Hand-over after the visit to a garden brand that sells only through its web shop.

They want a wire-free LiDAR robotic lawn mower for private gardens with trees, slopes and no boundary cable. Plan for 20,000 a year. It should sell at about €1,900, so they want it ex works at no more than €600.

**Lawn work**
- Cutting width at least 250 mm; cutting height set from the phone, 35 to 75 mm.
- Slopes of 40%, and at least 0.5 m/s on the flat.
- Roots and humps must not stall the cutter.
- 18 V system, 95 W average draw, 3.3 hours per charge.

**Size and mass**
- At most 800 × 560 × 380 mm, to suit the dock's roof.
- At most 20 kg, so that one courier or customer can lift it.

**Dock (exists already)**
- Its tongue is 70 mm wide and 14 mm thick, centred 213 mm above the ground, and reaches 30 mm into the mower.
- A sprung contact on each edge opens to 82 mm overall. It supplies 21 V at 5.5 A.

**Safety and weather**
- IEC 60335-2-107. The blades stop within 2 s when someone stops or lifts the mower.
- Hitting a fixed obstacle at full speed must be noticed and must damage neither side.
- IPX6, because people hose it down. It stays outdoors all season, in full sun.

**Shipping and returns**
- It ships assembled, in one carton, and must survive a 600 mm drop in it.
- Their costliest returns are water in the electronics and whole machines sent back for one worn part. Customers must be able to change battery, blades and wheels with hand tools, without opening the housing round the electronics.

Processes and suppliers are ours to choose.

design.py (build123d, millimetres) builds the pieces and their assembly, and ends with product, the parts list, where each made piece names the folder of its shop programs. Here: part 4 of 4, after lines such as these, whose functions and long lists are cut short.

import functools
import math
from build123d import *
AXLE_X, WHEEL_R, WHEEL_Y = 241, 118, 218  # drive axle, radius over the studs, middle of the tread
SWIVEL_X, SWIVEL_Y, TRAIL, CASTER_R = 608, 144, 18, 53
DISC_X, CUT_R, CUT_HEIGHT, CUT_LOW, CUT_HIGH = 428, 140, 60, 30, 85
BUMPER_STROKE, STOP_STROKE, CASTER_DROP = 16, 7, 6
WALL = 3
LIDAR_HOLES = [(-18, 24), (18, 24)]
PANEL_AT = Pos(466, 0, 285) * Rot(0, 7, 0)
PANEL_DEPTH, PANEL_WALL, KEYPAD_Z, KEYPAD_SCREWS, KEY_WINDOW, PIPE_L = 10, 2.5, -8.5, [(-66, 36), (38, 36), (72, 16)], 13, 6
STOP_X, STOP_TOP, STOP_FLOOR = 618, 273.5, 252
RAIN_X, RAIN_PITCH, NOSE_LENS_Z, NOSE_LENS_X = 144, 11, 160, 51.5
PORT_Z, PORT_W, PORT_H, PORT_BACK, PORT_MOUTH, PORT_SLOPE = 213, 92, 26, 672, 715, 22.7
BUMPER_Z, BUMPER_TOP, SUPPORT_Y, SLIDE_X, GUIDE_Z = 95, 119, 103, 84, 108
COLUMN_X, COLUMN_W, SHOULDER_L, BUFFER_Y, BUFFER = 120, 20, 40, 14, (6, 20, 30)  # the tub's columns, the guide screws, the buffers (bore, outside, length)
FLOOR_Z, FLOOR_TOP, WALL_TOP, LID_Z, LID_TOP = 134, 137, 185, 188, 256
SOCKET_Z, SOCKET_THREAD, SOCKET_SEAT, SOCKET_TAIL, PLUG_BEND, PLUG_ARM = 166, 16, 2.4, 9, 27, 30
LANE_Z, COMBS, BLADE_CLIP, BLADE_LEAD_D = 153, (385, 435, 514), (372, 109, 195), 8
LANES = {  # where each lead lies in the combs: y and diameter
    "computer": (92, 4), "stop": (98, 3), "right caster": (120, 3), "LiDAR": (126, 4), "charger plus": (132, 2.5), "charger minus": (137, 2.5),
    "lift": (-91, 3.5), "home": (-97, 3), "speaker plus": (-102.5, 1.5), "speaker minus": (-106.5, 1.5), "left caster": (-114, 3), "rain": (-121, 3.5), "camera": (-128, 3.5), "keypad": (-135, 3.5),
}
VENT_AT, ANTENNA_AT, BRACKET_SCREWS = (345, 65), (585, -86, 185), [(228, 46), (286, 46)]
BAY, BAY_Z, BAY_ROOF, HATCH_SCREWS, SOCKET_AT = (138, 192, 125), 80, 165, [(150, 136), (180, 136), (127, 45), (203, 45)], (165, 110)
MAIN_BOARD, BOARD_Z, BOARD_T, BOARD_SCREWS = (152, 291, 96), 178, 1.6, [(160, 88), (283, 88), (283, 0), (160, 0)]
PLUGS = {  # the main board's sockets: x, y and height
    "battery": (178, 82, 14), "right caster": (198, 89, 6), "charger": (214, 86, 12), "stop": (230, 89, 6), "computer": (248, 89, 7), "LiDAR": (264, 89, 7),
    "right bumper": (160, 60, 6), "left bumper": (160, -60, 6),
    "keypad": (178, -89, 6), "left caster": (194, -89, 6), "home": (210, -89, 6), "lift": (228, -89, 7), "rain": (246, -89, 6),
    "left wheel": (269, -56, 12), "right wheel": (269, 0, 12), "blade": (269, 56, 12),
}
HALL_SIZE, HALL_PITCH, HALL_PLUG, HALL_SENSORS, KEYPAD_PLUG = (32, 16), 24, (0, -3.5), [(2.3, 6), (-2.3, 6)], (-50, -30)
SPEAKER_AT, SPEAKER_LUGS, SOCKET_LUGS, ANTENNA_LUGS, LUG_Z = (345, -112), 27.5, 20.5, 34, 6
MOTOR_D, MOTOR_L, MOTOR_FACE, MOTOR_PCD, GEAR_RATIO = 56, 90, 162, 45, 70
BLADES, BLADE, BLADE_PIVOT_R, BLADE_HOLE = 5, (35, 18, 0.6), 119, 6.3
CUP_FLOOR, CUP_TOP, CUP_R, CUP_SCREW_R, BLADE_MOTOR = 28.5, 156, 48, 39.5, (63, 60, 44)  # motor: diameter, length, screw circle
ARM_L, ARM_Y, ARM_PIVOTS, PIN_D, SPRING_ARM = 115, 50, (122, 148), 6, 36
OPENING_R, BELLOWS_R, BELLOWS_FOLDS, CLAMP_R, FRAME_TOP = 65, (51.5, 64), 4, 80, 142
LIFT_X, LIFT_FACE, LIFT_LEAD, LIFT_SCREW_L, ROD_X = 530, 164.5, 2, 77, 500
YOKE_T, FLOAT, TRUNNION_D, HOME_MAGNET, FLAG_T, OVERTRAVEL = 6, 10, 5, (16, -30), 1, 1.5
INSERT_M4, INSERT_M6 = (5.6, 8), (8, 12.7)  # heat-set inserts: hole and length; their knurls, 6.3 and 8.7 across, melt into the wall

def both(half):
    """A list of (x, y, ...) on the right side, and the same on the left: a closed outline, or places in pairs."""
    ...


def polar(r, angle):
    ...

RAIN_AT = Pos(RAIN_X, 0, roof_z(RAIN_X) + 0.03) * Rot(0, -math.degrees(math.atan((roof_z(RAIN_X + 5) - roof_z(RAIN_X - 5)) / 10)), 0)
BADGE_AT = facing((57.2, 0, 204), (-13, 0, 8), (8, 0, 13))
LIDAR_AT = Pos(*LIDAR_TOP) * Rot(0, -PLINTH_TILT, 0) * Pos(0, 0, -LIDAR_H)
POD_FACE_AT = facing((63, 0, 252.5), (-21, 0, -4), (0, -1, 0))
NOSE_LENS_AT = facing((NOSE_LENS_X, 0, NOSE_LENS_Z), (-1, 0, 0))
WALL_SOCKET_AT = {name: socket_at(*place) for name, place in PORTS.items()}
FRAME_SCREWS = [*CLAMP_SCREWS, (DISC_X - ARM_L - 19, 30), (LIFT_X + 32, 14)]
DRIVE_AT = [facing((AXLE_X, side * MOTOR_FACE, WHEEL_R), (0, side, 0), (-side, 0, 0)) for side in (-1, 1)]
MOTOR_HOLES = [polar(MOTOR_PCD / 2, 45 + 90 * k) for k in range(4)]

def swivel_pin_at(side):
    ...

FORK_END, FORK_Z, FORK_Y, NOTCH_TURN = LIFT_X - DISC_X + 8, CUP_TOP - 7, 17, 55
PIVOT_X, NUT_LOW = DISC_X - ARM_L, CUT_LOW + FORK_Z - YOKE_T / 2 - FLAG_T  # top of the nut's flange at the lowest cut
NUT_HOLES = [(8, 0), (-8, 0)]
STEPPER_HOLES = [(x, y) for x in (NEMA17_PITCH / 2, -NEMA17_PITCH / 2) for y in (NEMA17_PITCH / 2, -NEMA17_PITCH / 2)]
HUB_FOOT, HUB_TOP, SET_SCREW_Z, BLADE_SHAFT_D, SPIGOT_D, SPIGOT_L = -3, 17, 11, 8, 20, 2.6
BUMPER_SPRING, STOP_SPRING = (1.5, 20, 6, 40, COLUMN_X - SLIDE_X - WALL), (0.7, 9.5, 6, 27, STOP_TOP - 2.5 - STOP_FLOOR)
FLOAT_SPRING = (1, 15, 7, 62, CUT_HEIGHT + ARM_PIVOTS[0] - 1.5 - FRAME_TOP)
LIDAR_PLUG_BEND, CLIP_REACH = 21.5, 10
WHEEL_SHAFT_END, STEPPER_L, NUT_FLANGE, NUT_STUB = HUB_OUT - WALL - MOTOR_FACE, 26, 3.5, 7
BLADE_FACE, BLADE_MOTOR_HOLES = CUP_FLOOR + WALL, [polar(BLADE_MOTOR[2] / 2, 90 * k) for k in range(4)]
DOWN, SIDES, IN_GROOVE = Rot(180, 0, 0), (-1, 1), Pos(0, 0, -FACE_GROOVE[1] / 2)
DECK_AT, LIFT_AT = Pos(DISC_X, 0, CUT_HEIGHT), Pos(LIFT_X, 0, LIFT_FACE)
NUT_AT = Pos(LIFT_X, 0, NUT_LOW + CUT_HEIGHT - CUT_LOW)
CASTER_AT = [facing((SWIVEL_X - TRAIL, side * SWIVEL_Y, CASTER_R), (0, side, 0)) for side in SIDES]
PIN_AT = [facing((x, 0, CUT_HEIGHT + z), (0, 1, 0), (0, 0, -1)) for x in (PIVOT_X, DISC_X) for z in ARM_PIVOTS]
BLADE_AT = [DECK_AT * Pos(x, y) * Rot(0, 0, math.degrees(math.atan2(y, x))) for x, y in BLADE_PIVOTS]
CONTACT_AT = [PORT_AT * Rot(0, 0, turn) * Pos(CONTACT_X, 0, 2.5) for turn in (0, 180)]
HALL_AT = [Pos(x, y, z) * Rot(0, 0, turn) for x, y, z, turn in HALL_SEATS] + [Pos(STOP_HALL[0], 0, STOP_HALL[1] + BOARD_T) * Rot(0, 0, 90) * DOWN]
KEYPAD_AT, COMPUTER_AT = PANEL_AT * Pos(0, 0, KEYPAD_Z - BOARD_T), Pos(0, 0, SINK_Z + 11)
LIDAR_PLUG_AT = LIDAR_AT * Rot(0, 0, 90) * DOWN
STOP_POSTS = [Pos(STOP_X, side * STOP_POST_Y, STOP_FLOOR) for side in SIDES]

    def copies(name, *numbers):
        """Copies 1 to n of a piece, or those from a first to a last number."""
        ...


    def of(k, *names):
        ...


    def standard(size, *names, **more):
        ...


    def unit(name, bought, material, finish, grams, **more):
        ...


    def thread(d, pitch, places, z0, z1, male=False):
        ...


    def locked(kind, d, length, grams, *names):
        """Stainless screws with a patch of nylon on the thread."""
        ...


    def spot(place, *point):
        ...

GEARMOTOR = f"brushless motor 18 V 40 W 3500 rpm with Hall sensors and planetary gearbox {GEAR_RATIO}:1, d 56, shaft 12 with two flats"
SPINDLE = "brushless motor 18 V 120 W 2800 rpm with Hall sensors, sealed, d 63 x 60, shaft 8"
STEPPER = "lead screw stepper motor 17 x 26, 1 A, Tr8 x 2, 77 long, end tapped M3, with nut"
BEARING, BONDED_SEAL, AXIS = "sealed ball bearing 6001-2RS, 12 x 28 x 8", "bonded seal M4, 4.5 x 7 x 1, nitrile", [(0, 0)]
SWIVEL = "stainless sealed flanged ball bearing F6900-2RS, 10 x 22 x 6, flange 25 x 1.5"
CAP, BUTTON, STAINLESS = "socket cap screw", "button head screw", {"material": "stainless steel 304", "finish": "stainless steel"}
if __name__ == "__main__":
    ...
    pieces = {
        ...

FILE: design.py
        **locked(BUTTON, 3, 6, 0.5, "Lift end screw"), **locked(BUTTON, 4, 10, 1.2, "Hub screw"), **locked(BUTTON, 4, 12, 1.4, "Disc screw"), **locked(BUTTON, 5, 10, 2.1, "Axle screw"), **locked(BUTTON, 5, 16, 2.8, "Swivel screw"), **locked("set screw", 4, 6, 0.4, "Hub set screw"),
        **standard("stainless guide pin 6 x 100, knurled for 15 at one end", "Guide rod", grams=22, **STAINLESS), **standard("spring lock washer M3, DIN 127 B, 3.1 x 6.2 x 0.8", "Contact washer", grams=0.1, **STAINLESS),
        **unit("Bonded seal ring", BONDED_SEAL, "stainless steel 304", "stainless steel", 0.1), **unit("Bonded seal lip", BONDED_SEAL, "rubber", "black rubber", 0.01),

        **unit("Blade insert", "brass heat-set insert M4 x 8, knurl 6.3, for a hole of 5.6", "brass", "brass", 1, threads=thread(4, 0.7, AXIS, 0, -INSERT_M4[1])),
        **unit("Guide insert", "brass heat-set insert M6 x 12.7, knurl 8.7, for a hole of 8", "brass", "brass", 2.9, threads=thread(6, 1, AXIS, 0, -INSERT_M6[1])),
        **standard("MAGNET 6x3", "Lift magnet"), **standard("MAGNET 10x5", "Bumper magnet", "Stop magnet"), **standard("ORING 58x2.5", "O-ring"),
        **standard("ORING 54x1.5", "Motor seal"), **standard("ORING 36x1.5", "Speaker seal"), **standard("ORING 28x1.5", "Battery seal"), **standard("ORING 16x1.5", "Socket seal"), **standard("ORING 12x1.5", "Vent seal"),
        **unit("Bearing inner ring", BEARING, "bearing steel 100Cr6", "steel", 7), **unit("Bearing outer ring", BEARING, "bearing steel 100Cr6", "steel", 15),
        **unit("Swivel inner ring", SWIVEL, "stainless steel 420", "stainless steel", 3.3), **unit("Swivel outer ring", SWIVEL, "stainless steel 420", "stainless steel", 7.5),
        **unit("Light pipe", f"light pipe d 2 x {PIPE_L}, polycarbonate", "PC", "clear", 0.02),
        **unit("Swivel magnet", "ring magnet 20 x 10 x 5, magnetised along, neodymium", "neodymium", "nickel", 8.8),
        **standard("large washer ISO7093 M6, 18 x 1.6", "Wheel washer", grams=2.8, **STAINLESS), **standard("large washer ISO7093 M5, 15 x 1", "Axle end washer", grams=1.2, **STAINLESS),
        **standard("large washer ISO7093 M4, 12 x 1", "Hub washer", grams=0.8, **STAINLESS), **standard("large washer ISO7093 M3, 9 x 0.8", "Stop washer", "Lift end washer", grams=0.4, **STAINLESS),
        **standard("small washer ISO7092 M10, 18 x 1.6", "Axle washer", grams=2.1, **STAINLESS), **standard("stainless shim ring 10 x 16 x 1, DIN 988", "Swivel washer", grams=1, **STAINLESS),
        **standard("stainless coiled spring pin ISO 8750 3 x 16", "Swivel pin", "Axle pin", grams=0.5, **STAINLESS),
        **standard("flanged plain bush 10 x 12 x 10, flange 18, plastic", "Axle bush", material="filled pa6 with solid lubricant", finish="dark grey plastic", grams=0.7),
        **standard("flanged plain bush 6 x 8 x 8, flange 12, plastic", "Arm bush", material="filled pa6 with solid lubricant", finish="dark grey plastic", grams=0.35),
        **unit("Buffer", "cellular polyurethane buffer 20 x 30, bore 6, 110 N at 13", "foam", "yellow foam", 3),
        **unit("Guide screw", "shoulder screw 8 x 40, M6, ISO 7379, 12.9, zinc flake, with locking patch", "alloy steel 12.9", "zinc steel", 23, threads=thread(6, 1, AXIS, 0, -11, True)),
        **unit("Float screw", "stainless shoulder screw 4 x 16, M3 x 4, with locking patch", "stainless steel 304", "stainless steel", 2.6, threads=thread(3, 0.5, AXIS, 0, -4, True)),
        **unit("Blade screw", "mower blade shoulder screw 6 x 1, M4 x 6, with locking patch", "stainless steel 304", "stainless steel", 1.7, threads=thread(4, 0.7, AXIS, 0, -6, True)),
        **unit("Shaft seal", "rotary shaft seal 12 x 22 x 7, type A, nbr", "rubber", "black rubber", 4.1),
        **unit("Socket nut", "lock nut M16 x 1.5, 19 across flats, 3 high", "brass", "nickel", 2.8, threads=thread(SOCKET_THREAD, 1.5, AXIS, 0, 3)),
        **unit("LiDAR head plug", "moulded angled M12 plug with coupling nut, 8 poles, A-coded, shielded, IP67", "PA6", "black plastic", 16, threads=thread(12, 1, AXIS, 1.5, 9)),
        **unit("Cable clip", "nylon P-clip 8, 10 wide, for M4", "PA6", "black plastic", 0.7),
        **unit("Lid seal", "silicone seal cord 4, endless", "silicone", "grey rubber", 24),
        **unit("Vent", "membrane pressure vent M12 x 1.5, IP68", "PA6", "black plastic", 2, threads=thread(12, 1.5, AXIS, 0, -10, True)),
        **unit("Ring terminal", "ring terminal 1.5 mm2, M3", "copper", "tin", 0.7),
        **unit("Wheel motor", GEARMOTOR, "steel", "blackened steel", 620, threads=thread(4, 0.7, MOTOR_HOLES, 0, -8)),
        **unit("Wheel rotor", GEARMOTOR, "steel", "steel", 140), **unit("Wheel shaft", GEARMOTOR, "steel", "steel", 260, threads=thread(6, 1, AXIS, WHEEL_SHAFT_END, WHEEL_SHAFT_END - 16)),
        **unit("Blade motor", SPINDLE, "steel", "blackened steel", 540, threads=thread(4, 0.7, BLADE_MOTOR_HOLES, 0, 9)),
        **unit("Blade rotor", SPINDLE, "steel", "steel", 220, threads=thread(4, 0.7, AXIS, HUB_FOOT + 2.8 - BLADE_FACE, HUB_FOOT + 13.8 - BLADE_FACE)),
        **unit("Lift motor", STEPPER, "laminated steel", "black paint", 130, threads=thread(3, 0.5, STEPPER_HOLES, 0, -4.5)),
        **unit("Lift screw", STEPPER, "stainless steel 304", "rolled steel", 70, threads=thread(8, LIFT_LEAD, AXIS, 3, LIFT_SCREW_L, True) + thread(3, 0.5, AXIS, LIFT_SCREW_L, LIFT_SCREW_L - 8)),
        **unit("Lift nut", STEPPER, "brass", "brass", 14, threads=thread(8, LIFT_LEAD, AXIS, -NUT_STUB, 10) + thread(3, 0.5, NUT_HOLES, 0, -NUT_FLANGE)),
        **unit("LiDAR", "360 degree LiDAR sensor 65 x 65 x 60, 9 to 27 V 6.5 W, 40 m, with inertial sensor, IP67", "aluminium", "#08080a plastic", 265, threads=thread(3, 0.5, both(LIDAR_HOLES), 0, 6) + thread(12, 1, AXIS, 0, -9, True)),
        **unit("Pod camera", "structured-light stereo depth camera module, USB 5 V 2 W, IP67", "aluminium", "dark grey paint", 24),
        **unit("Nose camera", "wide-angle camera module, USB 5 V 1 W, IP67", "aluminium", "#08080a plastic", 12),
        **unit("Battery", "lithium-ion battery pack 18 V 20 Ah, 5S4P of 21700 cells, with protection board, thermistor and fuse", "PC-ABS", "dark grey plastic", 1900),
        **unit("Battery socket", "sealed blade socket for a battery pack, 3 poles (plus, minus, thermistor), 30 A, flange d 33, IP67", "PA6", "yellow plastic", 11),
        **unit("Computer", "single-board computer module 12 to 24 V 8 W with Wi-Fi, Bluetooth, 4G and GNSS, with thermal pad", "FR4", "green", 75),
        **unit("Antenna", "combination antenna with two lugs and three coaxial leads, 4G, Wi-Fi and GNSS", "ABS", "black plastic", 22),
        **unit("Speaker", "waterproof loudspeaker d 40, steel frame with two lugs, 8 ohm, 2 W", "steel", "black paint", 28),
    }

    CODINGS = {"Nose": "8 poles, A-coded, shielded", "Keypad": "5 poles, A-coded", "LiDAR": "8 poles, X-coded, shielded", "Charging": "4 poles, T-coded, 12 A"}  # no plug fits another's socket
    for name, coding in CODINGS.items():
        pieces |= unit(f"{name} socket", f"M12 panel socket with leads, rear mount, {coding}, IP67", "brass", "nickel", 20, threads=thread(SOCKET_THREAD, 1.5, AXIS, 0, 10, True) + thread(12, 1, AXIS, 1, 10))
        pieces |= unit(f"{name} plug", f"moulded angled M12 plug with coupling screw, {coding}, IP67", "PA6", "black plastic", 16, threads=thread(12, 1, AXIS, 1.5, 10, True))

    bodies = {
        "chassis": ["Tub-1"],
        "bumper": [*of(1, "Bumper", "Bumper strip", "Bumper slide"), *copies("Strip screw", 3), *copies("Bumper screw", 3), *copies("Bumper magnet", 2)],
        "stop button": [*of(1, "Stop button", "Stop magnet"), *copies("Stop washer", 2), *copies("Stop screw", 2)],
        "lift screw": of(1, "Lift screw", "Lift end washer", "Lift end screw"),
        "nut": [*of(1, "Lift nut", "Home flag", "Lift magnet"), *copies("Float screw", 2)], "yoke": ["Lift yoke-1"],
        "lower arm": ["Lift arm-1", *copies("Arm bush", 4)], "upper arm": ["Lift arm-2", *copies("Arm bush", 5, 8)],
        "deck": [*of(1, "Motor cup", "Guard", "Blade motor", "Motor seal", "Bellows"), *copies("Guard screw", 4), *copies("Blade motor screw", 4), *copies("Pivot pin", 3, 4), *copies("Pin clip", 3, 4)],
        "disc": [*of(1, "Blade rotor", "Disc hub", "Hub set screw", "Hub washer", "Hub screw", "Blade carrier", "Lower plate"), *copies("Disc screw", 3), *copies("Blade insert", BLADES), *copies("Blade screw", BLADES)],
        **{f"blade {k}": [f"Blade-{k}"] for k in range(1, BLADES + 1)},
    }
    joins = [
        *([a + "-1", b + "-1", "glue"] for a, b in (("Badge", "Shell"), ("Rain pad", "Shell"), ("Chin", "Shell"), ("Lens bezel", "Chin"), ("Nose camera", "Lens bezel"), ("Panel", "Shell"), ("Charging port", "Shell"), ("Key film", "Panel"), ("Beacon", "Panel"),
                                                    ("Pod window", "Pod body"), ("Pod camera", "Pod window"), ("Stop magnet", "Stop button"), ("Lift magnet", "Home flag"))),
        *([bush, f"Lift arm-{k // 4 + 1}", "press"] for k, bush in enumerate(copies("Arm bush", 8))),
        ["Guide rod-1", "Lift frame-1", "press"], *([pipe, "Panel-1", "glue"] for pipe in copies("Light pipe", 4)),
        *([f"Blade insert-{k}", "Blade carrier-1", "press"] for k in range(1, BLADES + 1)),  # the knurled inserts, here and in the tub, are pressed in hot
    ]
    LIFT_RANGE = [CUT_LOW - CUT_HEIGHT - OVERTRAVEL, CUT_HIGH - CUT_HEIGHT + OVERTRAVEL]
    joints = [
        {"name": "bumper", "type": "slide", "on": "chassis", "moves": "bumper", "at": [SLIDE_X, 0, GUIDE_Z], "axis": [1, 0, 0], "range": [0, BUMPER_STROKE]},
        {"name": "stop", "type": "slide", "on": "chassis", "moves": "stop button", "at": [STOP_X, 0, STOP_FLOOR], "axis": [0, 0, -1], "range": [0, STOP_STROKE]},
        {"name": "cutting height", "type": "slide", "on": "chassis", "moves": "nut", "at": spot(NUT_AT, 0, 0, 0), "axis": [0, 0, 1], "range": LIFT_RANGE, "after": {"float": 0}},
        {"name": "lift screw", "type": "hinge", "on": "chassis", "moves": "lift screw", "at": spot(LIFT_AT, 0, 0, 0), "axis": [0, 0, 1]},
        {"name": "float", "type": "slide", "on": "nut", "moves": "yoke", "at": spot(NUT_AT, 0, 0, 0), "axis": [0, 0, 1], "range": [0, FLOAT], "holds_by": "load"},
        {"name": "lower arm", "type": "hinge", "on": "chassis", "moves": "lower arm", "at": spot(PIN_AT[0], 0, 0, 0), "axis": [0, -1, 0]},
        {"name": "upper arm", "type": "hinge", "on": "chassis", "moves": "upper arm", "at": spot(PIN_AT[1], 0, 0, 0), "axis": [0, -1, 0]},
        {"name": "deck", "type": "hinge", "on": "lower arm", "moves": "deck", "at": spot(PIN_AT[2], 0, 0, 0), "axis": [0, 1, 0]},
        {"name": "disc", "type": "hinge", "on": "deck", "moves": "disc", "at": spot(DECK_AT, 0, 0, BLADE_FACE), "axis": [0, 0, -1]},
        *({"name": f"blade {k}", "type": "hinge", "on": "disc", "moves": f"blade {k}", "at": spot(place, 0, 0, 0), "axis": [0, 0, 1]} for k, place in enumerate(BLADE_AT, 1)),
    ]
    couples = [{"follows": "lift screw", "drive": "cutting height", "ratio": -360 / LIFT_LEAD, "between": ["Lift screw-1", "Lift nut-1"], "unit": True}]
    drives = [
        {"joint": "cutting height", "by": ["Lift motor-1", "Lift screw-1"], "rated": 70, "peak": 100, "speed": 5, "brake": False},
        {"joint": "disc", "by": ["Blade motor-1", "Blade rotor-1"], "rated": 0.4, "peak": 0.8, "speed": 16800, "brake": False},
    ]
    stops = [
        {"joint": "bumper", "at": 0, "between": ["Bumper slide-1", "Guide screw-1"]}, {"joint": "bumper", "at": BUMPER_STROKE, "between": ["Bumper slide-1", "Tub-1"]},
        {"joint": "cutting height", "at": LIFT_RANGE[0], "between": ["Lift nut-1", "Lift motor-1"]}, {"joint": "cutting height", "at": LIFT_RANGE[1], "between": ["Lift nut-1", "Lift end washer-1"]},
        {"joint": "float", "at": 0, "between": ["Lift yoke-1", "Home flag-1"]}, {"joint": "float", "at": FLOAT, "between": ["Lift yoke-1", "Float screw-1"]},
        {"joint": "stop", "at": 0, "between": ["Stop washer-1", "Shell-1"]}, {"joint": "stop", "at": STOP_STROKE, "between": ["Stop button-1", "Shell-1"]},
    ]
    springs = [{"copy": "Float spring-1", "from": ["chassis", [PIVOT_X + SPRING_ARM, 0, FRAME_TOP]], "to": ["lower arm", [PIVOT_X + SPRING_ARM, 0, FRAME_TOP + FLOAT_SPRING[4]]]}]
    for k, (name, side) in enumerate(zip(("left", "right"), SIDES), 1):
        pair = (2 * k - 1, 2 * k)
        bodies[f"{name} wheel"] = [*of(k, "Wheel shaft", "Wheel", "Tyre", "Wheel washer", "Wheel screw", "Wheel cover"), *copies("Wheel ring", *pair), *copies("Bearing inner ring", *pair)]
        bodies[f"{name} rotor"] = [f"Wheel rotor-{k}"]
        bodies[f"{name} swivel"] = copies("Swivel inner ring", *pair)
        bodies[f"{name} stem"] = [f"{name.title()} caster stem-1", *of(k, "Swivel washer", "Swivel pin", "Magnet cap", "Swivel magnet", "Swivel screw", "Axle washer", "Axle pin", "Axle end washer", "Axle screw")]
        bodies[f"{name} caster"] = [*of(k, "Caster wheel", "Caster tyre", "Caster cap"), *copies("Axle bush", *pair)]
        # Cover and cap hook through their wheel's web; a screwdriver frees the hooks from the inner side.
        joins += [[*of(k, "Tyre", "Wheel"), "overmould"], [*of(k, "Wheel cover", "Wheel"), "snap"], [*of(k, "Shaft seal", "Axle housing"), "press"], [*of(k, "Caster tyre", "Caster wheel"), "overmould"],
                  [*of(k, "Caster cap", "Caster wheel"), "snap"], [*of(k, "Swivel magnet", "Magnet cap"), "glue"], [f"Bumper magnet-{k}", "Bumper slide-1", "glue"], [f"Guide insert-{k}", "Tub-1", "press"],
                  [f"Rain electrode-{k}", "Rain pad-1", "glue"], [f"Buffer-{k}", "Tub-1", "press"], *([pin, f"{name.title()} caster stem-1", "press"] for pin in of(k, "Swivel pin", "Axle pin"))]
        for n in pair:  # the wheel shaft slips into its bearings, and retaining compound holds the inner rings on it
            joins += [[f"Wheel ring-{n}", f"Wheel-{k}", "glue"], [f"Bearing outer ring-{n}", f"Axle housing-{k}", "press"], [f"Bearing inner ring-{n}", f"Wheel shaft-{k}", "glue"],
                      [f"Swivel outer ring-{n}", "Tub-1", "press"], [f"Axle bush-{n}", f"Caster wheel-{k}", "press"]]
        joints += [
            {"name": f"{name} wheel", "type": "hinge", "on": "chassis", "moves": f"{name} wheel", "at": [AXLE_X, side * WHEEL_Y, WHEEL_R], "axis": [0, -1, 0]},
            {"name": f"{name} rotor", "type": "hinge", "on": "chassis", "moves": f"{name} rotor", "at": spot(DRIVE_AT[k - 1], 0, 0, -60), "axis": [0, -1, 0]},
            {"name": f"{name} swivel", "type": "hinge", "on": "chassis", "moves": f"{name} swivel", "at": [SWIVEL_X, side * SWIVEL_Y, FLOOR_Z], "axis": [0, 0, -1]},
            {"name": f"{name} drop", "type": "turn-slide", "on": f"{name} swivel", "moves": f"{name} stem", "at": [SWIVEL_X, side * SWIVEL_Y, FLOOR_Z], "axis": [0, 0, -1], "range": {"slide": [0, CASTER_DROP]}, "holds_by": "load", "lifted": True},
            {"name": f"{name} caster", "type": "hinge", "on": f"{name} stem", "moves": f"{name} caster", "at": spot(CASTER_AT[k - 1], 0, 0, 0), "axis": [0, -1, 0]},
        ]
        couples.append({"follows": f"{name} rotor", "drive": f"{name} wheel", "ratio": GEAR_RATIO, "between": of(k, "Wheel rotor", "Wheel shaft"), "unit": True})
        drives.append({"joint": f"{name} wheel", "by": of(k, "Wheel motor", "Wheel rotor"), "rated": 5.5, "peak": 10, "speed": 294, "brake": False})
        springs += [{"copy": f"Bumper spring-{k}", "from": ["bumper", [SLIDE_X + WALL, side * SUPPORT_Y, GUIDE_Z]], "to": ["chassis", [COLUMN_X, side * SUPPORT_Y, GUIDE_Z]]},
                    {"copy": f"Stop spring-{k}", "from": ["chassis", spot(STOP_POSTS[k - 1], 0, 0, 0)], "to": ["stop button", spot(STOP_POSTS[k - 1], 0, 0, STOP_SPRING[4])]}]

    # ---- Order of assembly
    UP, BELOW, FRONT, REAR, LEFT, RIGHT = [0, 0, 1], [0, 0, -1], [-1, 0, 0], [1, 0, 0], [0, -1, 0], [0, 1, 0]

    def put(names, way=None, travel=30):
        return {"put": [names] if isinstance(names, str) else names, **({"from": way, "travel": travel} if way else {})}

    def group(name, steps, way, travel):
        return [{"group": name, "steps": steps}, put("@" + name, way, travel)]

    def z_of(place, sign=1):
        return [round(sign * v, 4) for v in Plane(place).z_dir]

    def drive_steps(k, out, inward):
        bearings = [put(of(n, "Bearing outer ring", "Bearing inner ring"), inward, 30) for n in (2 * k - 1, 2 * k)]
        steps = [put(f"Axle housing-{k}"), *bearings, put(of(k, "Wheel motor", "Wheel rotor", "Wheel shaft"), inward, 70), put(f"Shaft seal-{k}", out, 40),  # the seal goes on over a sleeve that covers the shaft's flats
                 *(put(of(n, "Bonded seal ring", "Bonded seal lip"), out, 35) for n in range(4 * k - 3, 4 * k + 1)), put(copies("Wheel motor screw", 4 * k - 3, 4 * k), out, 40), put(f"O-ring-{k}", inward, 100)]
        return [*group(f"drive {k}", steps, out, 190), put(copies("Housing screw", 4 * k - 3, 4 * k), out, 90)]

    def wheel_steps(k, out, inward):  # tyres are moulded onto wheels and casters, not put on
        steps = [put(f"Wheel-{k}"), put(f"Tyre-{k}", out, 65), put(f"Wheel ring-{2 * k - 1}", out, 10), put(f"Wheel ring-{2 * k}", inward, 10)]
        return [*group(f"wheel {k}", steps, out, 80), put(f"Wheel washer-{k}", out), put(f"Wheel screw-{k}", out, 45), put(f"Wheel cover-{k}", out, 20)]

    def caster_steps(k, name, out, inward):
        hub = [put(f"Caster wheel-{k}"), put(f"Caster tyre-{k}", out, 50), put(f"Axle bush-{2 * k - 1}", out, 25), put(f"Axle bush-{2 * k}", inward, 25)]
        steps = [put(f"{name} caster stem-1"), put(f"Swivel pin-{k}", z_of(swivel_pin_at(out[1]), -1), 20), put(f"Axle pin-{k}", BELOW, 20), put(f"Axle washer-{k}", out, 35), *group(f"caster wheel {k}", hub, out, 45),
                 put(f"Axle end washer-{k}", out, 15), put(f"Axle screw-{k}", out, 25), put(f"Caster cap-{k}", out, 30), put(f"Swivel washer-{k}", UP, 40)]
        return [*group(f"caster {k}", steps, BELOW, 130), *group(f"magnet cap {k}", [put(f"Magnet cap-{k}"), put(f"Swivel magnet-{k}", UP, 10)], UP, 30), put(f"Swivel screw-{k}", UP, 35)]

    def arm_steps(k):
        return [put(f"Lift arm-{k}"), put(copies("Arm bush", 4 * k - 3, 4 * k - 2), LEFT, 10), put(copies("Arm bush", 4 * k - 1, 4 * k), RIGHT, 10)]

    def socket_steps(k, name, place):
        steps = [put(f"{name} socket-1"), put(f"Socket seal-{k}", z_of(place), 15)]
        return [*group(f"{name} socket", steps, z_of(place, -1), 13), put(f"Socket nut-{k}", z_of(place), 10)]

    sockets = list(zip(CODINGS, WALL_SOCKET_AT.values()))
    spindle_steps = [put("Motor cup-1"), put("Motor seal-1", UP, 135), put(of(1, "Blade motor", "Blade rotor"), UP, 165), put(copies("Blade motor screw", 4), BELOW, 45), put("Disc hub-1", BELOW, 25),
                     put("Hub washer-1", BELOW, 10), put("Hub screw-1", BELOW, 20), put("Hub set screw-1", FRONT, 20)]
    lift_steps = [put("Lift frame-1"), put(of(1, "Lift motor", "Lift screw", "Lift nut"), BELOW, 115), put(copies("Lift motor screw", 4), UP, 20), put("Guide rod-1", UP, 25),
                  *group("flag", [put("Home flag-1"), put("Lift magnet-1", UP, 10)], UP, 50), put("Lift yoke-1", UP, 50), put(copies("Float screw", 2), UP, 50), put("Lift end washer-1", UP, 10), put("Lift end screw-1", UP, 15), put("Float spring-1", UP, 15),
                  {"group": "spindle", "steps": spindle_steps}, {"put": ["@spindle"], "path": [[-12, 0, 0], [0, 0, 200]]},
                  *group("lower arm", arm_steps(1), UP, 50), *group("upper arm", arm_steps(2), UP, 30), put(copies("Pivot pin", 4), LEFT, 130), put(copies("Pin clip", 4), UP, 12)]
    lid_steps = [put("Lid-1"), put("Lid seal-1", BELOW, 15), put("Vent seal-1", UP, 10), put("Vent-1", UP, 15), put("Vent nut-1", BELOW, 15),
                 *group("LiDAR", [put("LiDAR bracket-1"), put("LiDAR-1", z_of(LIDAR_AT), 15), put(copies("LiDAR screw", 4), z_of(LIDAR_AT, -1), 35), put("LiDAR head plug-1", z_of(LIDAR_AT, -1), 30)], UP, 20), put(copies("Bracket screw", 4), UP, 30)]
    panel_steps = [put("Panel-1"), put(copies("Light pipe", 4), z_of(PANEL_AT), 10), put("Key film-1", z_of(PANEL_AT), 10), put("Beacon-1", z_of(PANEL_AT), 10), put("Keypad board-1", z_of(PANEL_AT, -1), 10), put(copies("Keypad screw", 6), z_of(PANEL_AT, -1), 15)]
    port_steps = [put("Charging port-1"), put(copies("Charging contact", 2), REAR, 55), put(copies("Contact screw", 2), REAR, 60), put(copies("Ring terminal", 2), FRONT, 10), put(copies("Contact washer", 2), FRONT, 10), put(copies("Contact nut", 2), FRONT, 10)]
    pod_steps = [put("Pod body-1"), *group("pod window", [put("Pod window-1"), put("Pod camera-1", z_of(POD_FACE_AT, -1), 10)], z_of(POD_FACE_AT), 20)]
    shell_steps = [put("Shell-1"), put("Plinth-1", UP, 30), *group("pod", pod_steps, UP, 30), put("Pod hood-1", UP, 45), put(copies("Trim screw", 6), BELOW, 45),
                   *group("chin", [put("Chin-1"), put("Lens bezel-1", FRONT, 20), put("Nose camera-1", REAR, 25)], BELOW, 30), put("Badge-1", z_of(BADGE_AT), 10),
                   *group("rain sensor", [put("Rain pad-1"), put(copies("Rain electrode", 2), z_of(RAIN_AT), 15)], z_of(RAIN_AT), 15), *group("panel", panel_steps, z_of(PANEL_AT), 20), *group("port", port_steps, REAR, 65),
                   put(copies("Stop spring", 2), UP, 25), *group("stop button", [put("Stop button-1"), put("Stop magnet-1", BELOW, 15)], UP, 50), put(copies("Stop washer", 2), BELOW, 10), put(copies("Stop screw", 2), BELOW, 20)]
    disc_steps = [put("Blade carrier-1"), put(copies("Blade insert", BLADES), BELOW, 10), put(copies("Blade", BLADES), BELOW, 10), put(copies("Blade screw", BLADES), BELOW, 15)]
    order = [
        put("Tub-1"), *(put(of(n, "Swivel outer ring", "Swivel inner ring"), UP if n % 2 else BELOW, 15) for n in range(1, 5)), put(copies("Guide insert", 2), FRONT, 20), put(copies("Buffer", 2), FRONT, 20),
        *(step for k, (name, place) in enumerate(sockets, 1) for step in socket_steps(k, name, place)),
        put(of(1, "Speaker seal", "Battery seal"), UP, 55), put(of(1, "Battery socket", "Speaker", "Sink gasket"), UP, 55), put(copies("Hall board", 6), UP, 65), put([*copies("Hall board screw", 12), *copies("Speaker screw", 2), *copies("Socket screw", 2)], UP, 70),
        *group("computer", [put("Heat sink-1"), put("Computer-1", UP, 60), put(copies("Computer screw", 4), UP, 60)], UP, 130), put(copies("Sink screw", 6), UP, 60),
        put("Apron-1", BELOW, 190), put(copies("Apron screw", 4), BELOW, 90), put("Skirt-1", BELOW, 190), put(copies("Skirt screw", 6), BELOW, 100),
        *drive_steps(1, LEFT, RIGHT), *drive_steps(2, RIGHT, LEFT),
        put("Bellows-1", UP, 105), *group("deck", lift_steps, UP, 135), put(copies("Frame screw", 2 * len(FRAME_SCREWS)), UP, 120),
        *caster_steps(1, "Left", LEFT, RIGHT), *caster_steps(2, "Right", RIGHT, LEFT),
        put("Main board-1", UP, 20), put(copies("Main board screw", 6), UP, 20), put(of(1, "Antenna", "Cable clip"), UP, 20), put([*copies("Antenna screw", 2), "Clip screw-1"], UP, 20),
        # All leads inside the tub are laid and plugged now, while it is open. The lid carries none of them.
        *group("lid", lid_steps, UP, 80), put(copies("Lid screw", 20), UP, 25), *(put(f"{name} plug-1", z_of(place), 12) for name, place in sockets),
        *group("shell", shell_steps, UP, 240), put(copies("Shell screw", 6), BELOW, 200),
        put(copies("Bumper spring", 2), FRONT, 70), *group("slide", [put("Bumper slide-1"), put(copies("Bumper magnet", 2), REAR, 10)], FRONT, 60), put(copies("Guide screw", 2), FRONT, 65),
        *group("bumper", [put("Bumper-1"), put("Bumper strip-1", BELOW, 10), put(copies("Strip screw", 3), BELOW, 20)], FRONT, 60), put(copies("Bumper screw", 3), BELOW, 25),
        *wheel_steps(1, LEFT, RIGHT), *wheel_steps(2, RIGHT, LEFT),
        put("Guard-1", BELOW, 60), put(copies("Guard screw", 4), BELOW, 55), *group("disc", disc_steps, BELOW, 30), put("Lower plate-1", BELOW, 20), put(copies("Disc screw", 3), BELOW, 25),
        put("Battery-1", BELOW, 110), put("Hatch gasket-1", BELOW, 25), put("Battery hatch-1", BELOW, 25), put(copies("Hatch screw", 8), BELOW, 35),
    ]

    # ---- Cables
    def way_through(body, d, corners):
        """Points and directions along corners that are rounded to 3.2 diameters."""
        corners = [Vector(c) for c in corners]
        ways = [(b - a).normalized() for a, b in zip(corners, corners[1:])]
        points = [(corners[0], ways[0])]
        for corner, before, after in zip(corners[1:], ways, ways[1:]):
            leg = 3.2 * d * math.tan(math.radians(before.get_angle(after)) / 2)
            points += [(corner - before * leg, before), (corner + after * leg, after)]
        return [[body, [round(v, 2) for v in p], [round(v, 4) for v in way]] for p, way in [*points, (corners[-1], ways[-1])]]

    def lead(d, *corners, finish="black rubber"):
        return {"d": d, "finish": finish, "through": way_through("chassis", d, corners)}

    def plug(name, top, dx=0, dy=0):
        """From a socket of the main board straight up."""
        x, y, height = PLUGS[name]
        return [(x + dx, y + dy, BOARD_Z + BOARD_T + height), (x + dx, y + dy, top)]

    def laid(name, *xs):
        """Along a lane, through the combs."""
        return [(x, LANES[name][0], LANE_Z) for x in xs]

    def lane(name, top, *xs, socket=None, dy=0):
        """From a socket of the main board over the board's edge, and down into its lane."""
        y = LANES[name][0]
        beside = math.copysign(100 + (abs(y) - 88) / 2, y)
        return [*plug(socket or name, top, 0, dy), (PLUGS[socket or name][0] + 20, beside, top), (300, beside, top), *laid(name, 340, *xs)]

    def hall(k, reach):
        """Straight into the socket of a Hall board."""
        return [spot(HALL_AT[k], *HALL_PLUG, BOARD_T + z) for z in (reach, 4)]

    def to_socket(port, name, dx=0, dz=0):
        """Out of a lane, up to the back of a socket in the wall."""
        x, y, z = spot(WALL_SOCKET_AT[port], 0, 0, -SOCKET_TAIL)
        return [*laid(name, x + dx + math.copysign(24, dx)), (x + dx, LANES[name][0], z + dz), (x + dx, y, z + dz)]

    def to_plug(port, top, dx=0, dy=0):
        """Straight down into the plug on a socket in the wall."""
        x, y, z = spot(WALL_SOCKET_AT[port], PLUG_ARM, 0, PLUG_BEND)
        return [(x + dx, y + dy, top), (x + dx, y + dy, z)]

    def computer(x, y, z, top=LANE_Z + 8):
        return [(x, y, top), spot(COMPUTER_AT, x, y, z)]

    def wheel_lead(name, side, y):
        back, z = side * (MOTOR_FACE - MOTOR_L), FLOOR_TOP + 3.5
        return lead(5, *plug(name, 212), (296.5, y, 212), (296.5, y, LANE_Z), (AXLE_X, back - side * 24, z), (AXLE_X, back, z))

    def charging_leads(k, name, finish):
        """From the main board to the socket, and from the plug to a contact."""
        end, side = Vector(spot(CONTACT_AT[k], -13, 0, -4.7)), SIDES[k]
        turn, x = math.copysign(8, end.Y), 650 - 5 * k
        return [lead(2.5, *lane(name, 203 + 3 * k, socket="charger", dy=2.75 * side), *to_socket("charging", name, -2, -2 * side), finish=finish),
                lead(2.5, end, (end.X, turn, PORT_Z), (x, turn, PORT_Z), (x, 150 - 5 * k, PORT_Z), (545, 165 - 5 * k, PORT_Z), *to_plug("charging", PORT_Z, 0, -2 * side), finish=finish)]

    def nose_lead(d, corners, y, z, dx, dy):
        """From the shell's nose along the lid's left side."""
        return lead(d, *corners, (165, y, z), (425, y, z), *to_plug("nose", z, dx, dy))

    def speaker_lead(name, side, finish):
        tail = [(SPEAKER_AT[0] + x, SPEAKER_AT[1] + y, FLOOR_TOP + 6) for x, y in (polar(r, 28 - 4 * side) for r in (20, 25))]
        return lead(1.5, *tail, *laid(name, 378, 558 + side), (600 + side, -52 - side, LANE_Z + 8), *computer(664, -34 - 1.6 * side, 9), finish=finish)

    def antenna_lead(k):
        x, y, z = ANTENNA_AT
        return lead(1.8, (x + 15 + 4 * k, y + 20, z + 3), (x + 15 + 4 * k, y + 40 - 4 * k, z + 3), *computer(668, -4 - 6 * k, 9, LANE_Z + 18))

    RED_LEAD, BLUE_LEAD, CLIP_AT = "red rubber", "blue rubber", Pos(*BLADE_CLIP) * Pos(0, CLIP_REACH, BLADE_LEAD_D / 2 + 1.2)
    blade_lead = way_through("deck", BLADE_LEAD_D, [spot(DECK_AT, *polar(r, NOTCH_TURN), z) for r, z in ((12, BLADE_FACE + BLADE_MOTOR[1]), (12, CUP_TOP - 13), (54, CUP_TOP - 13))])
    blade_lead += way_through("chassis", BLADE_LEAD_D, [spot(CLIP_AT, 12, 0, 0), spot(CLIP_AT, -27, 0, 0), *plug("blade", 226)[::-1]])

    # Rails: BAT, 18 V 30 A from the pack, behind a 20 A fuse. The dock feeds it with 21 V 5.5 A through the tail's two contacts, two MOSFETs back to back (0.3 W each), a shunt and a 10 A fuse.
    #   The controller reads the contacts' voltage, the charging current and the pack's thermistor, and works that switch; off the dock the contacts are dead.
    #   AUX, 18 V behind a 3 A fuse and the main switch, a MOSFET that the power key or the dock turns on and the controller holds; switched off, the mower draws nothing from its pack.
    #   Pack and dock each feed that fuse through a diode, so that a mower with a flat pack starts on the dock.
    #   It feeds a 5 V 3 A step-down converter with a 3.3 V regulator for the logic and the Hall sensors; and, through a load switch, computer 0.5 A and LiDAR 0.4 A (0.8 A heating).
    #   MOTOR, 18 V 16 A through the relays K1 and K2 in series, one for each sensor of the stop button. A relay is closed only while its sensor sees the magnet and pulls its line low, and the controller agrees:
    #   a pressed button, a lost magnet or any broken core opens it. The controller reads the link between the two for a welded contact, and holds a stop until a key clears it.
    #   98 ohm from AUX charge MOTOR's capacitors before the relays close. After a stop they keep the bridges alive with 0.2 A at most, too little to drive, so that the brake stays on; a diode returns braking current to the pack.
    #   On the dock the same way wakes a flat pack's protection, with under 0.1 A and no higher than 20 V. The controller reads the pack's own voltage on the link.
    # Wheel motors (2.2 A, peak 4.5 A) and blade motor (6.7 A, peak 13 A): three BTN8982 half bridges each. They brake by shorting their windings.
    #   Phases and Hall sensors share a cable: 3 x 0.5 + 5 x 0.08 mm2, d 5, to a wheel; 3 x 1.5 + 5 x 0.14 mm2, d 8, to the blade motor, in a free loop from the cup's notch to the clip.
    #   The sockets take Mini-Fit Plus HCS contacts (13 A). The controller reads the bridges' currents, and keeps the three motors under 16 A together.
    # Lift stepper (1 A): A4988, 4 cores. Hall boards (bumper 2, caster drop 2, lift home, stop button): 4 cores each, and a controller input for each sensor. Rain electrodes: analogue input, a lead each.
    # The main board has its own gyroscope and accelerometer. The controller stops the disc at 30 degrees of tilt, and when the nose rises without the wheels having climbed.
    # It holds the mower at 0.52 m/s over the ground, takes a jolt or a jump in a wheel motor's current as a touch, and above a slope of 25% mows only downhill and climbs backwards with the disc stopped.
    # Keypad: I2C and the power key, 5 cores. Computer: AUX and UART, 4 cores. LiDAR: AUX from the main board, Ethernet to the computer. Cameras: USB; antenna: three coaxial leads; speaker: two leads, all to the computer.
    # Leads leave the tub only by its four sockets. Those of the shell are long enough for it to be held 200 over its place while they are plugged.
    # Each magnet is bonded in by its marked pole, so that its sensors see a south pole at rest, and the lift's at the lowest cut.
    cables = [
        *(lead(d, *plug("battery", 208, dx, dy), *((SOCKET_AT[0] + x, SOCKET_AT[1], z) for z in (208, BAY_ROOF + WALL + LUG_Z + 4)), finish=finish)
          for d, dx, dy, x, finish in ((3, -2.85, -2.85, -7, RED_LEAD), (3, 2.85, -2.85, 0, "black rubber"), (2, 2.85, 2.85, 7, "grey rubber"))),
        *charging_leads(0, "charger plus", RED_LEAD), *charging_leads(1, "charger minus", "black rubber"),
        wheel_lead("left wheel", -1, -36), wheel_lead("right wheel", 1, 22),
        {"d": BLADE_LEAD_D, "finish": "black rubber", "through": blade_lead},
        lead(3.5, *lane("lift", 200, LIFT_X - 3), *(spot(LIFT_AT, -3, y, -16.5) for y in (-60, -18))),
        *(lead(3, *plug(name, 200), (138, PLUGS[name][1], 200), *hall(k, 30)) for k, name in enumerate(("right bumper", "left bumper"))),
        *(lead(3, *lane(f"{name} caster", 199, 521), (570, side * 113, 191), *hall(k, 15)) for k, name, side in ((2, "right", 1), (3, "left", -1))),
        lead(3, *lane("home", 204, 521), (541, -70, 189), *hall(4, 16.4)),
        lead(3, *lane("stop", 199, 530), (565, 25, 205), *hall(5, 25)),
        lead(4, *lane("computer", 204, 530), (595, 45, LANE_Z + 8), *computer(658, 38, 5)),
        lead(3.5, *lane("keypad", 200), *to_socket("keypad", "keypad", -1)),
        lead(3.5, *(spot(KEYPAD_AT, *KEYPAD_PLUG, z) for z in (0, -16)), (465, -106, 262), (555, -140, 225), (550, -184, 216), *to_plug("keypad", 216)),
        lead(4, *lane("LiDAR", 211), *to_socket("LiDAR", "LiDAR", -2.5)),
        lead(4, *to_socket("LiDAR", "LiDAR", 2.5)[::-1], *laid("LiDAR", 535), (605, 52, LANE_Z + 14), *computer(646, 4, 9, LANE_Z + 14), finish=BLUE_LEAD),
        lead(6, *(spot(LIDAR_PLUG_AT, x, 0, LIDAR_PLUG_BEND) for x in (PLUG_ARM, 124)), (390, 145, 230), *to_plug("LiDAR", 226), finish=BLUE_LEAD),
        lead(3.5, *lane("rain", 208), *to_socket("nose", "rain", -3)),
        *(lead(3.5, *to_socket("nose", name, 2, dz)[::-1], *laid(name, 550 + 2 * k), (603 + 3 * k, -62 - 5 * k, LANE_Z + 2), *computer(646, -16 - 8 * k, 9, LANE_Z + 2)) for k, (name, dz) in enumerate((("rain", 2), ("camera", -2)))),
        nose_lead(3.5, [*(spot(POD_FACE_AT, 0, 4, z) for z in (-14, -31)), (93, 0, 214), (123, -106, 214)], -150, 214, 1.9, 0),
        nose_lead(3.5, [*(spot(NOSE_LENS_AT, 0, 0, z) for z in (-22, -42)), (95, -14, 208), (118, -106, 210)], -154, 210, -1.9, 0),
        *(nose_lead(1.5, [*(spot(RAIN_AT, 0, side * RAIN_PITCH / 2, z) for z in (-7, -20)), (141 + 2 * side, -90, 226)], -147 + side, 219, -0.9 * side, -3.2) for side in SIDES),
        *(antenna_lead(k) for k in range(3)),
        speaker_lead("speaker plus", -1, RED_LEAD), speaker_lead("speaker minus", 1, "black rubber"),
    ]

    low, high = ({"cutting height": height - CUT_HEIGHT, "float": 0} for height in (CUT_LOW, CUT_HIGH))
    product = {
        "name": "Wire-free LiDAR lawn mower", "yearly": 20000, "pieces": pieces, "bodies": bodies, "joins": joins, "joints": joints, "stops": stops, "couples": couples, "drives": drives, "springs": springs, "cables": cables,
        "loops": [{"between": ["upper arm", "deck"], "at": spot(PIN_AT[3], 0, 0, 0), "axis": [0, 1, 0]},
                  {"type": "slot", "between": ["deck", "yoke"], "at": spot(NUT_AT, 0, 0, YOKE_T / 2), "axis": [0, 1, 0], "along": [1, 0, 0]}],
        "slings": [["Bellows-1", "chassis", "deck"]],  # a rubber bellows that is clamped to both; it folds, and never gets taut
        "bends": [[buffer_copy, "Bumper slide-1"] for buffer_copy in copies("Buffer", 2)],
        "rolls": {"along": [-1, 0, 0], "wheels": [["left wheel", "Tyre-1"], ["right wheel", "Tyre-2"], ["left caster", "Caster tyre-1"], ["right caster", "Caster tyre-2"]]},
        "order": order,
        "show": [{"move": {**low, "disc": 720}, "seconds": 1.2},
                 {"move": {"roll": 120, "disc": 1800, "left swivel": 180, "right swivel": -180}, "seconds": 0.8, "steady": True},
                 {"move": {**low, "float": FLOAT - 2, "roll": 440, "disc": 3600}, "seconds": 1.3, "steady": True},
                 {"move": {**low, "roll": 760, "disc": 5400}, "seconds": 1.3, "steady": True},
                 {"move": {"bumper": BUMPER_STROKE, "disc": 5580}, "seconds": 0.3},
                 {"move": {**high, "roll": 700, "bumper": 0}, "seconds": 1.2},
                 {"move": {"stop": STOP_STROKE}, "seconds": 0.3}],
        "spec": {"size": [730, 508, 338], "grams": 18000, "volts": 18, "watts": 95, "ip": 56, "run_hours": 3.3,
                 "loads": [{"joint": "left wheel", "newton_metres": 10}, {"joint": "right wheel", "newton_metres": 10}, {"joint": "disc", "newton_metres": 0.8},
                           {"on": "Bumper-1", "newtons": 260, "way": REAR, "at": [0, 0, GUIDE_Z]}, {"on": "Bumper-1", "newtons": 80, "way": UP, "at": [11, 0, BUMPER_Z]}]},
    }
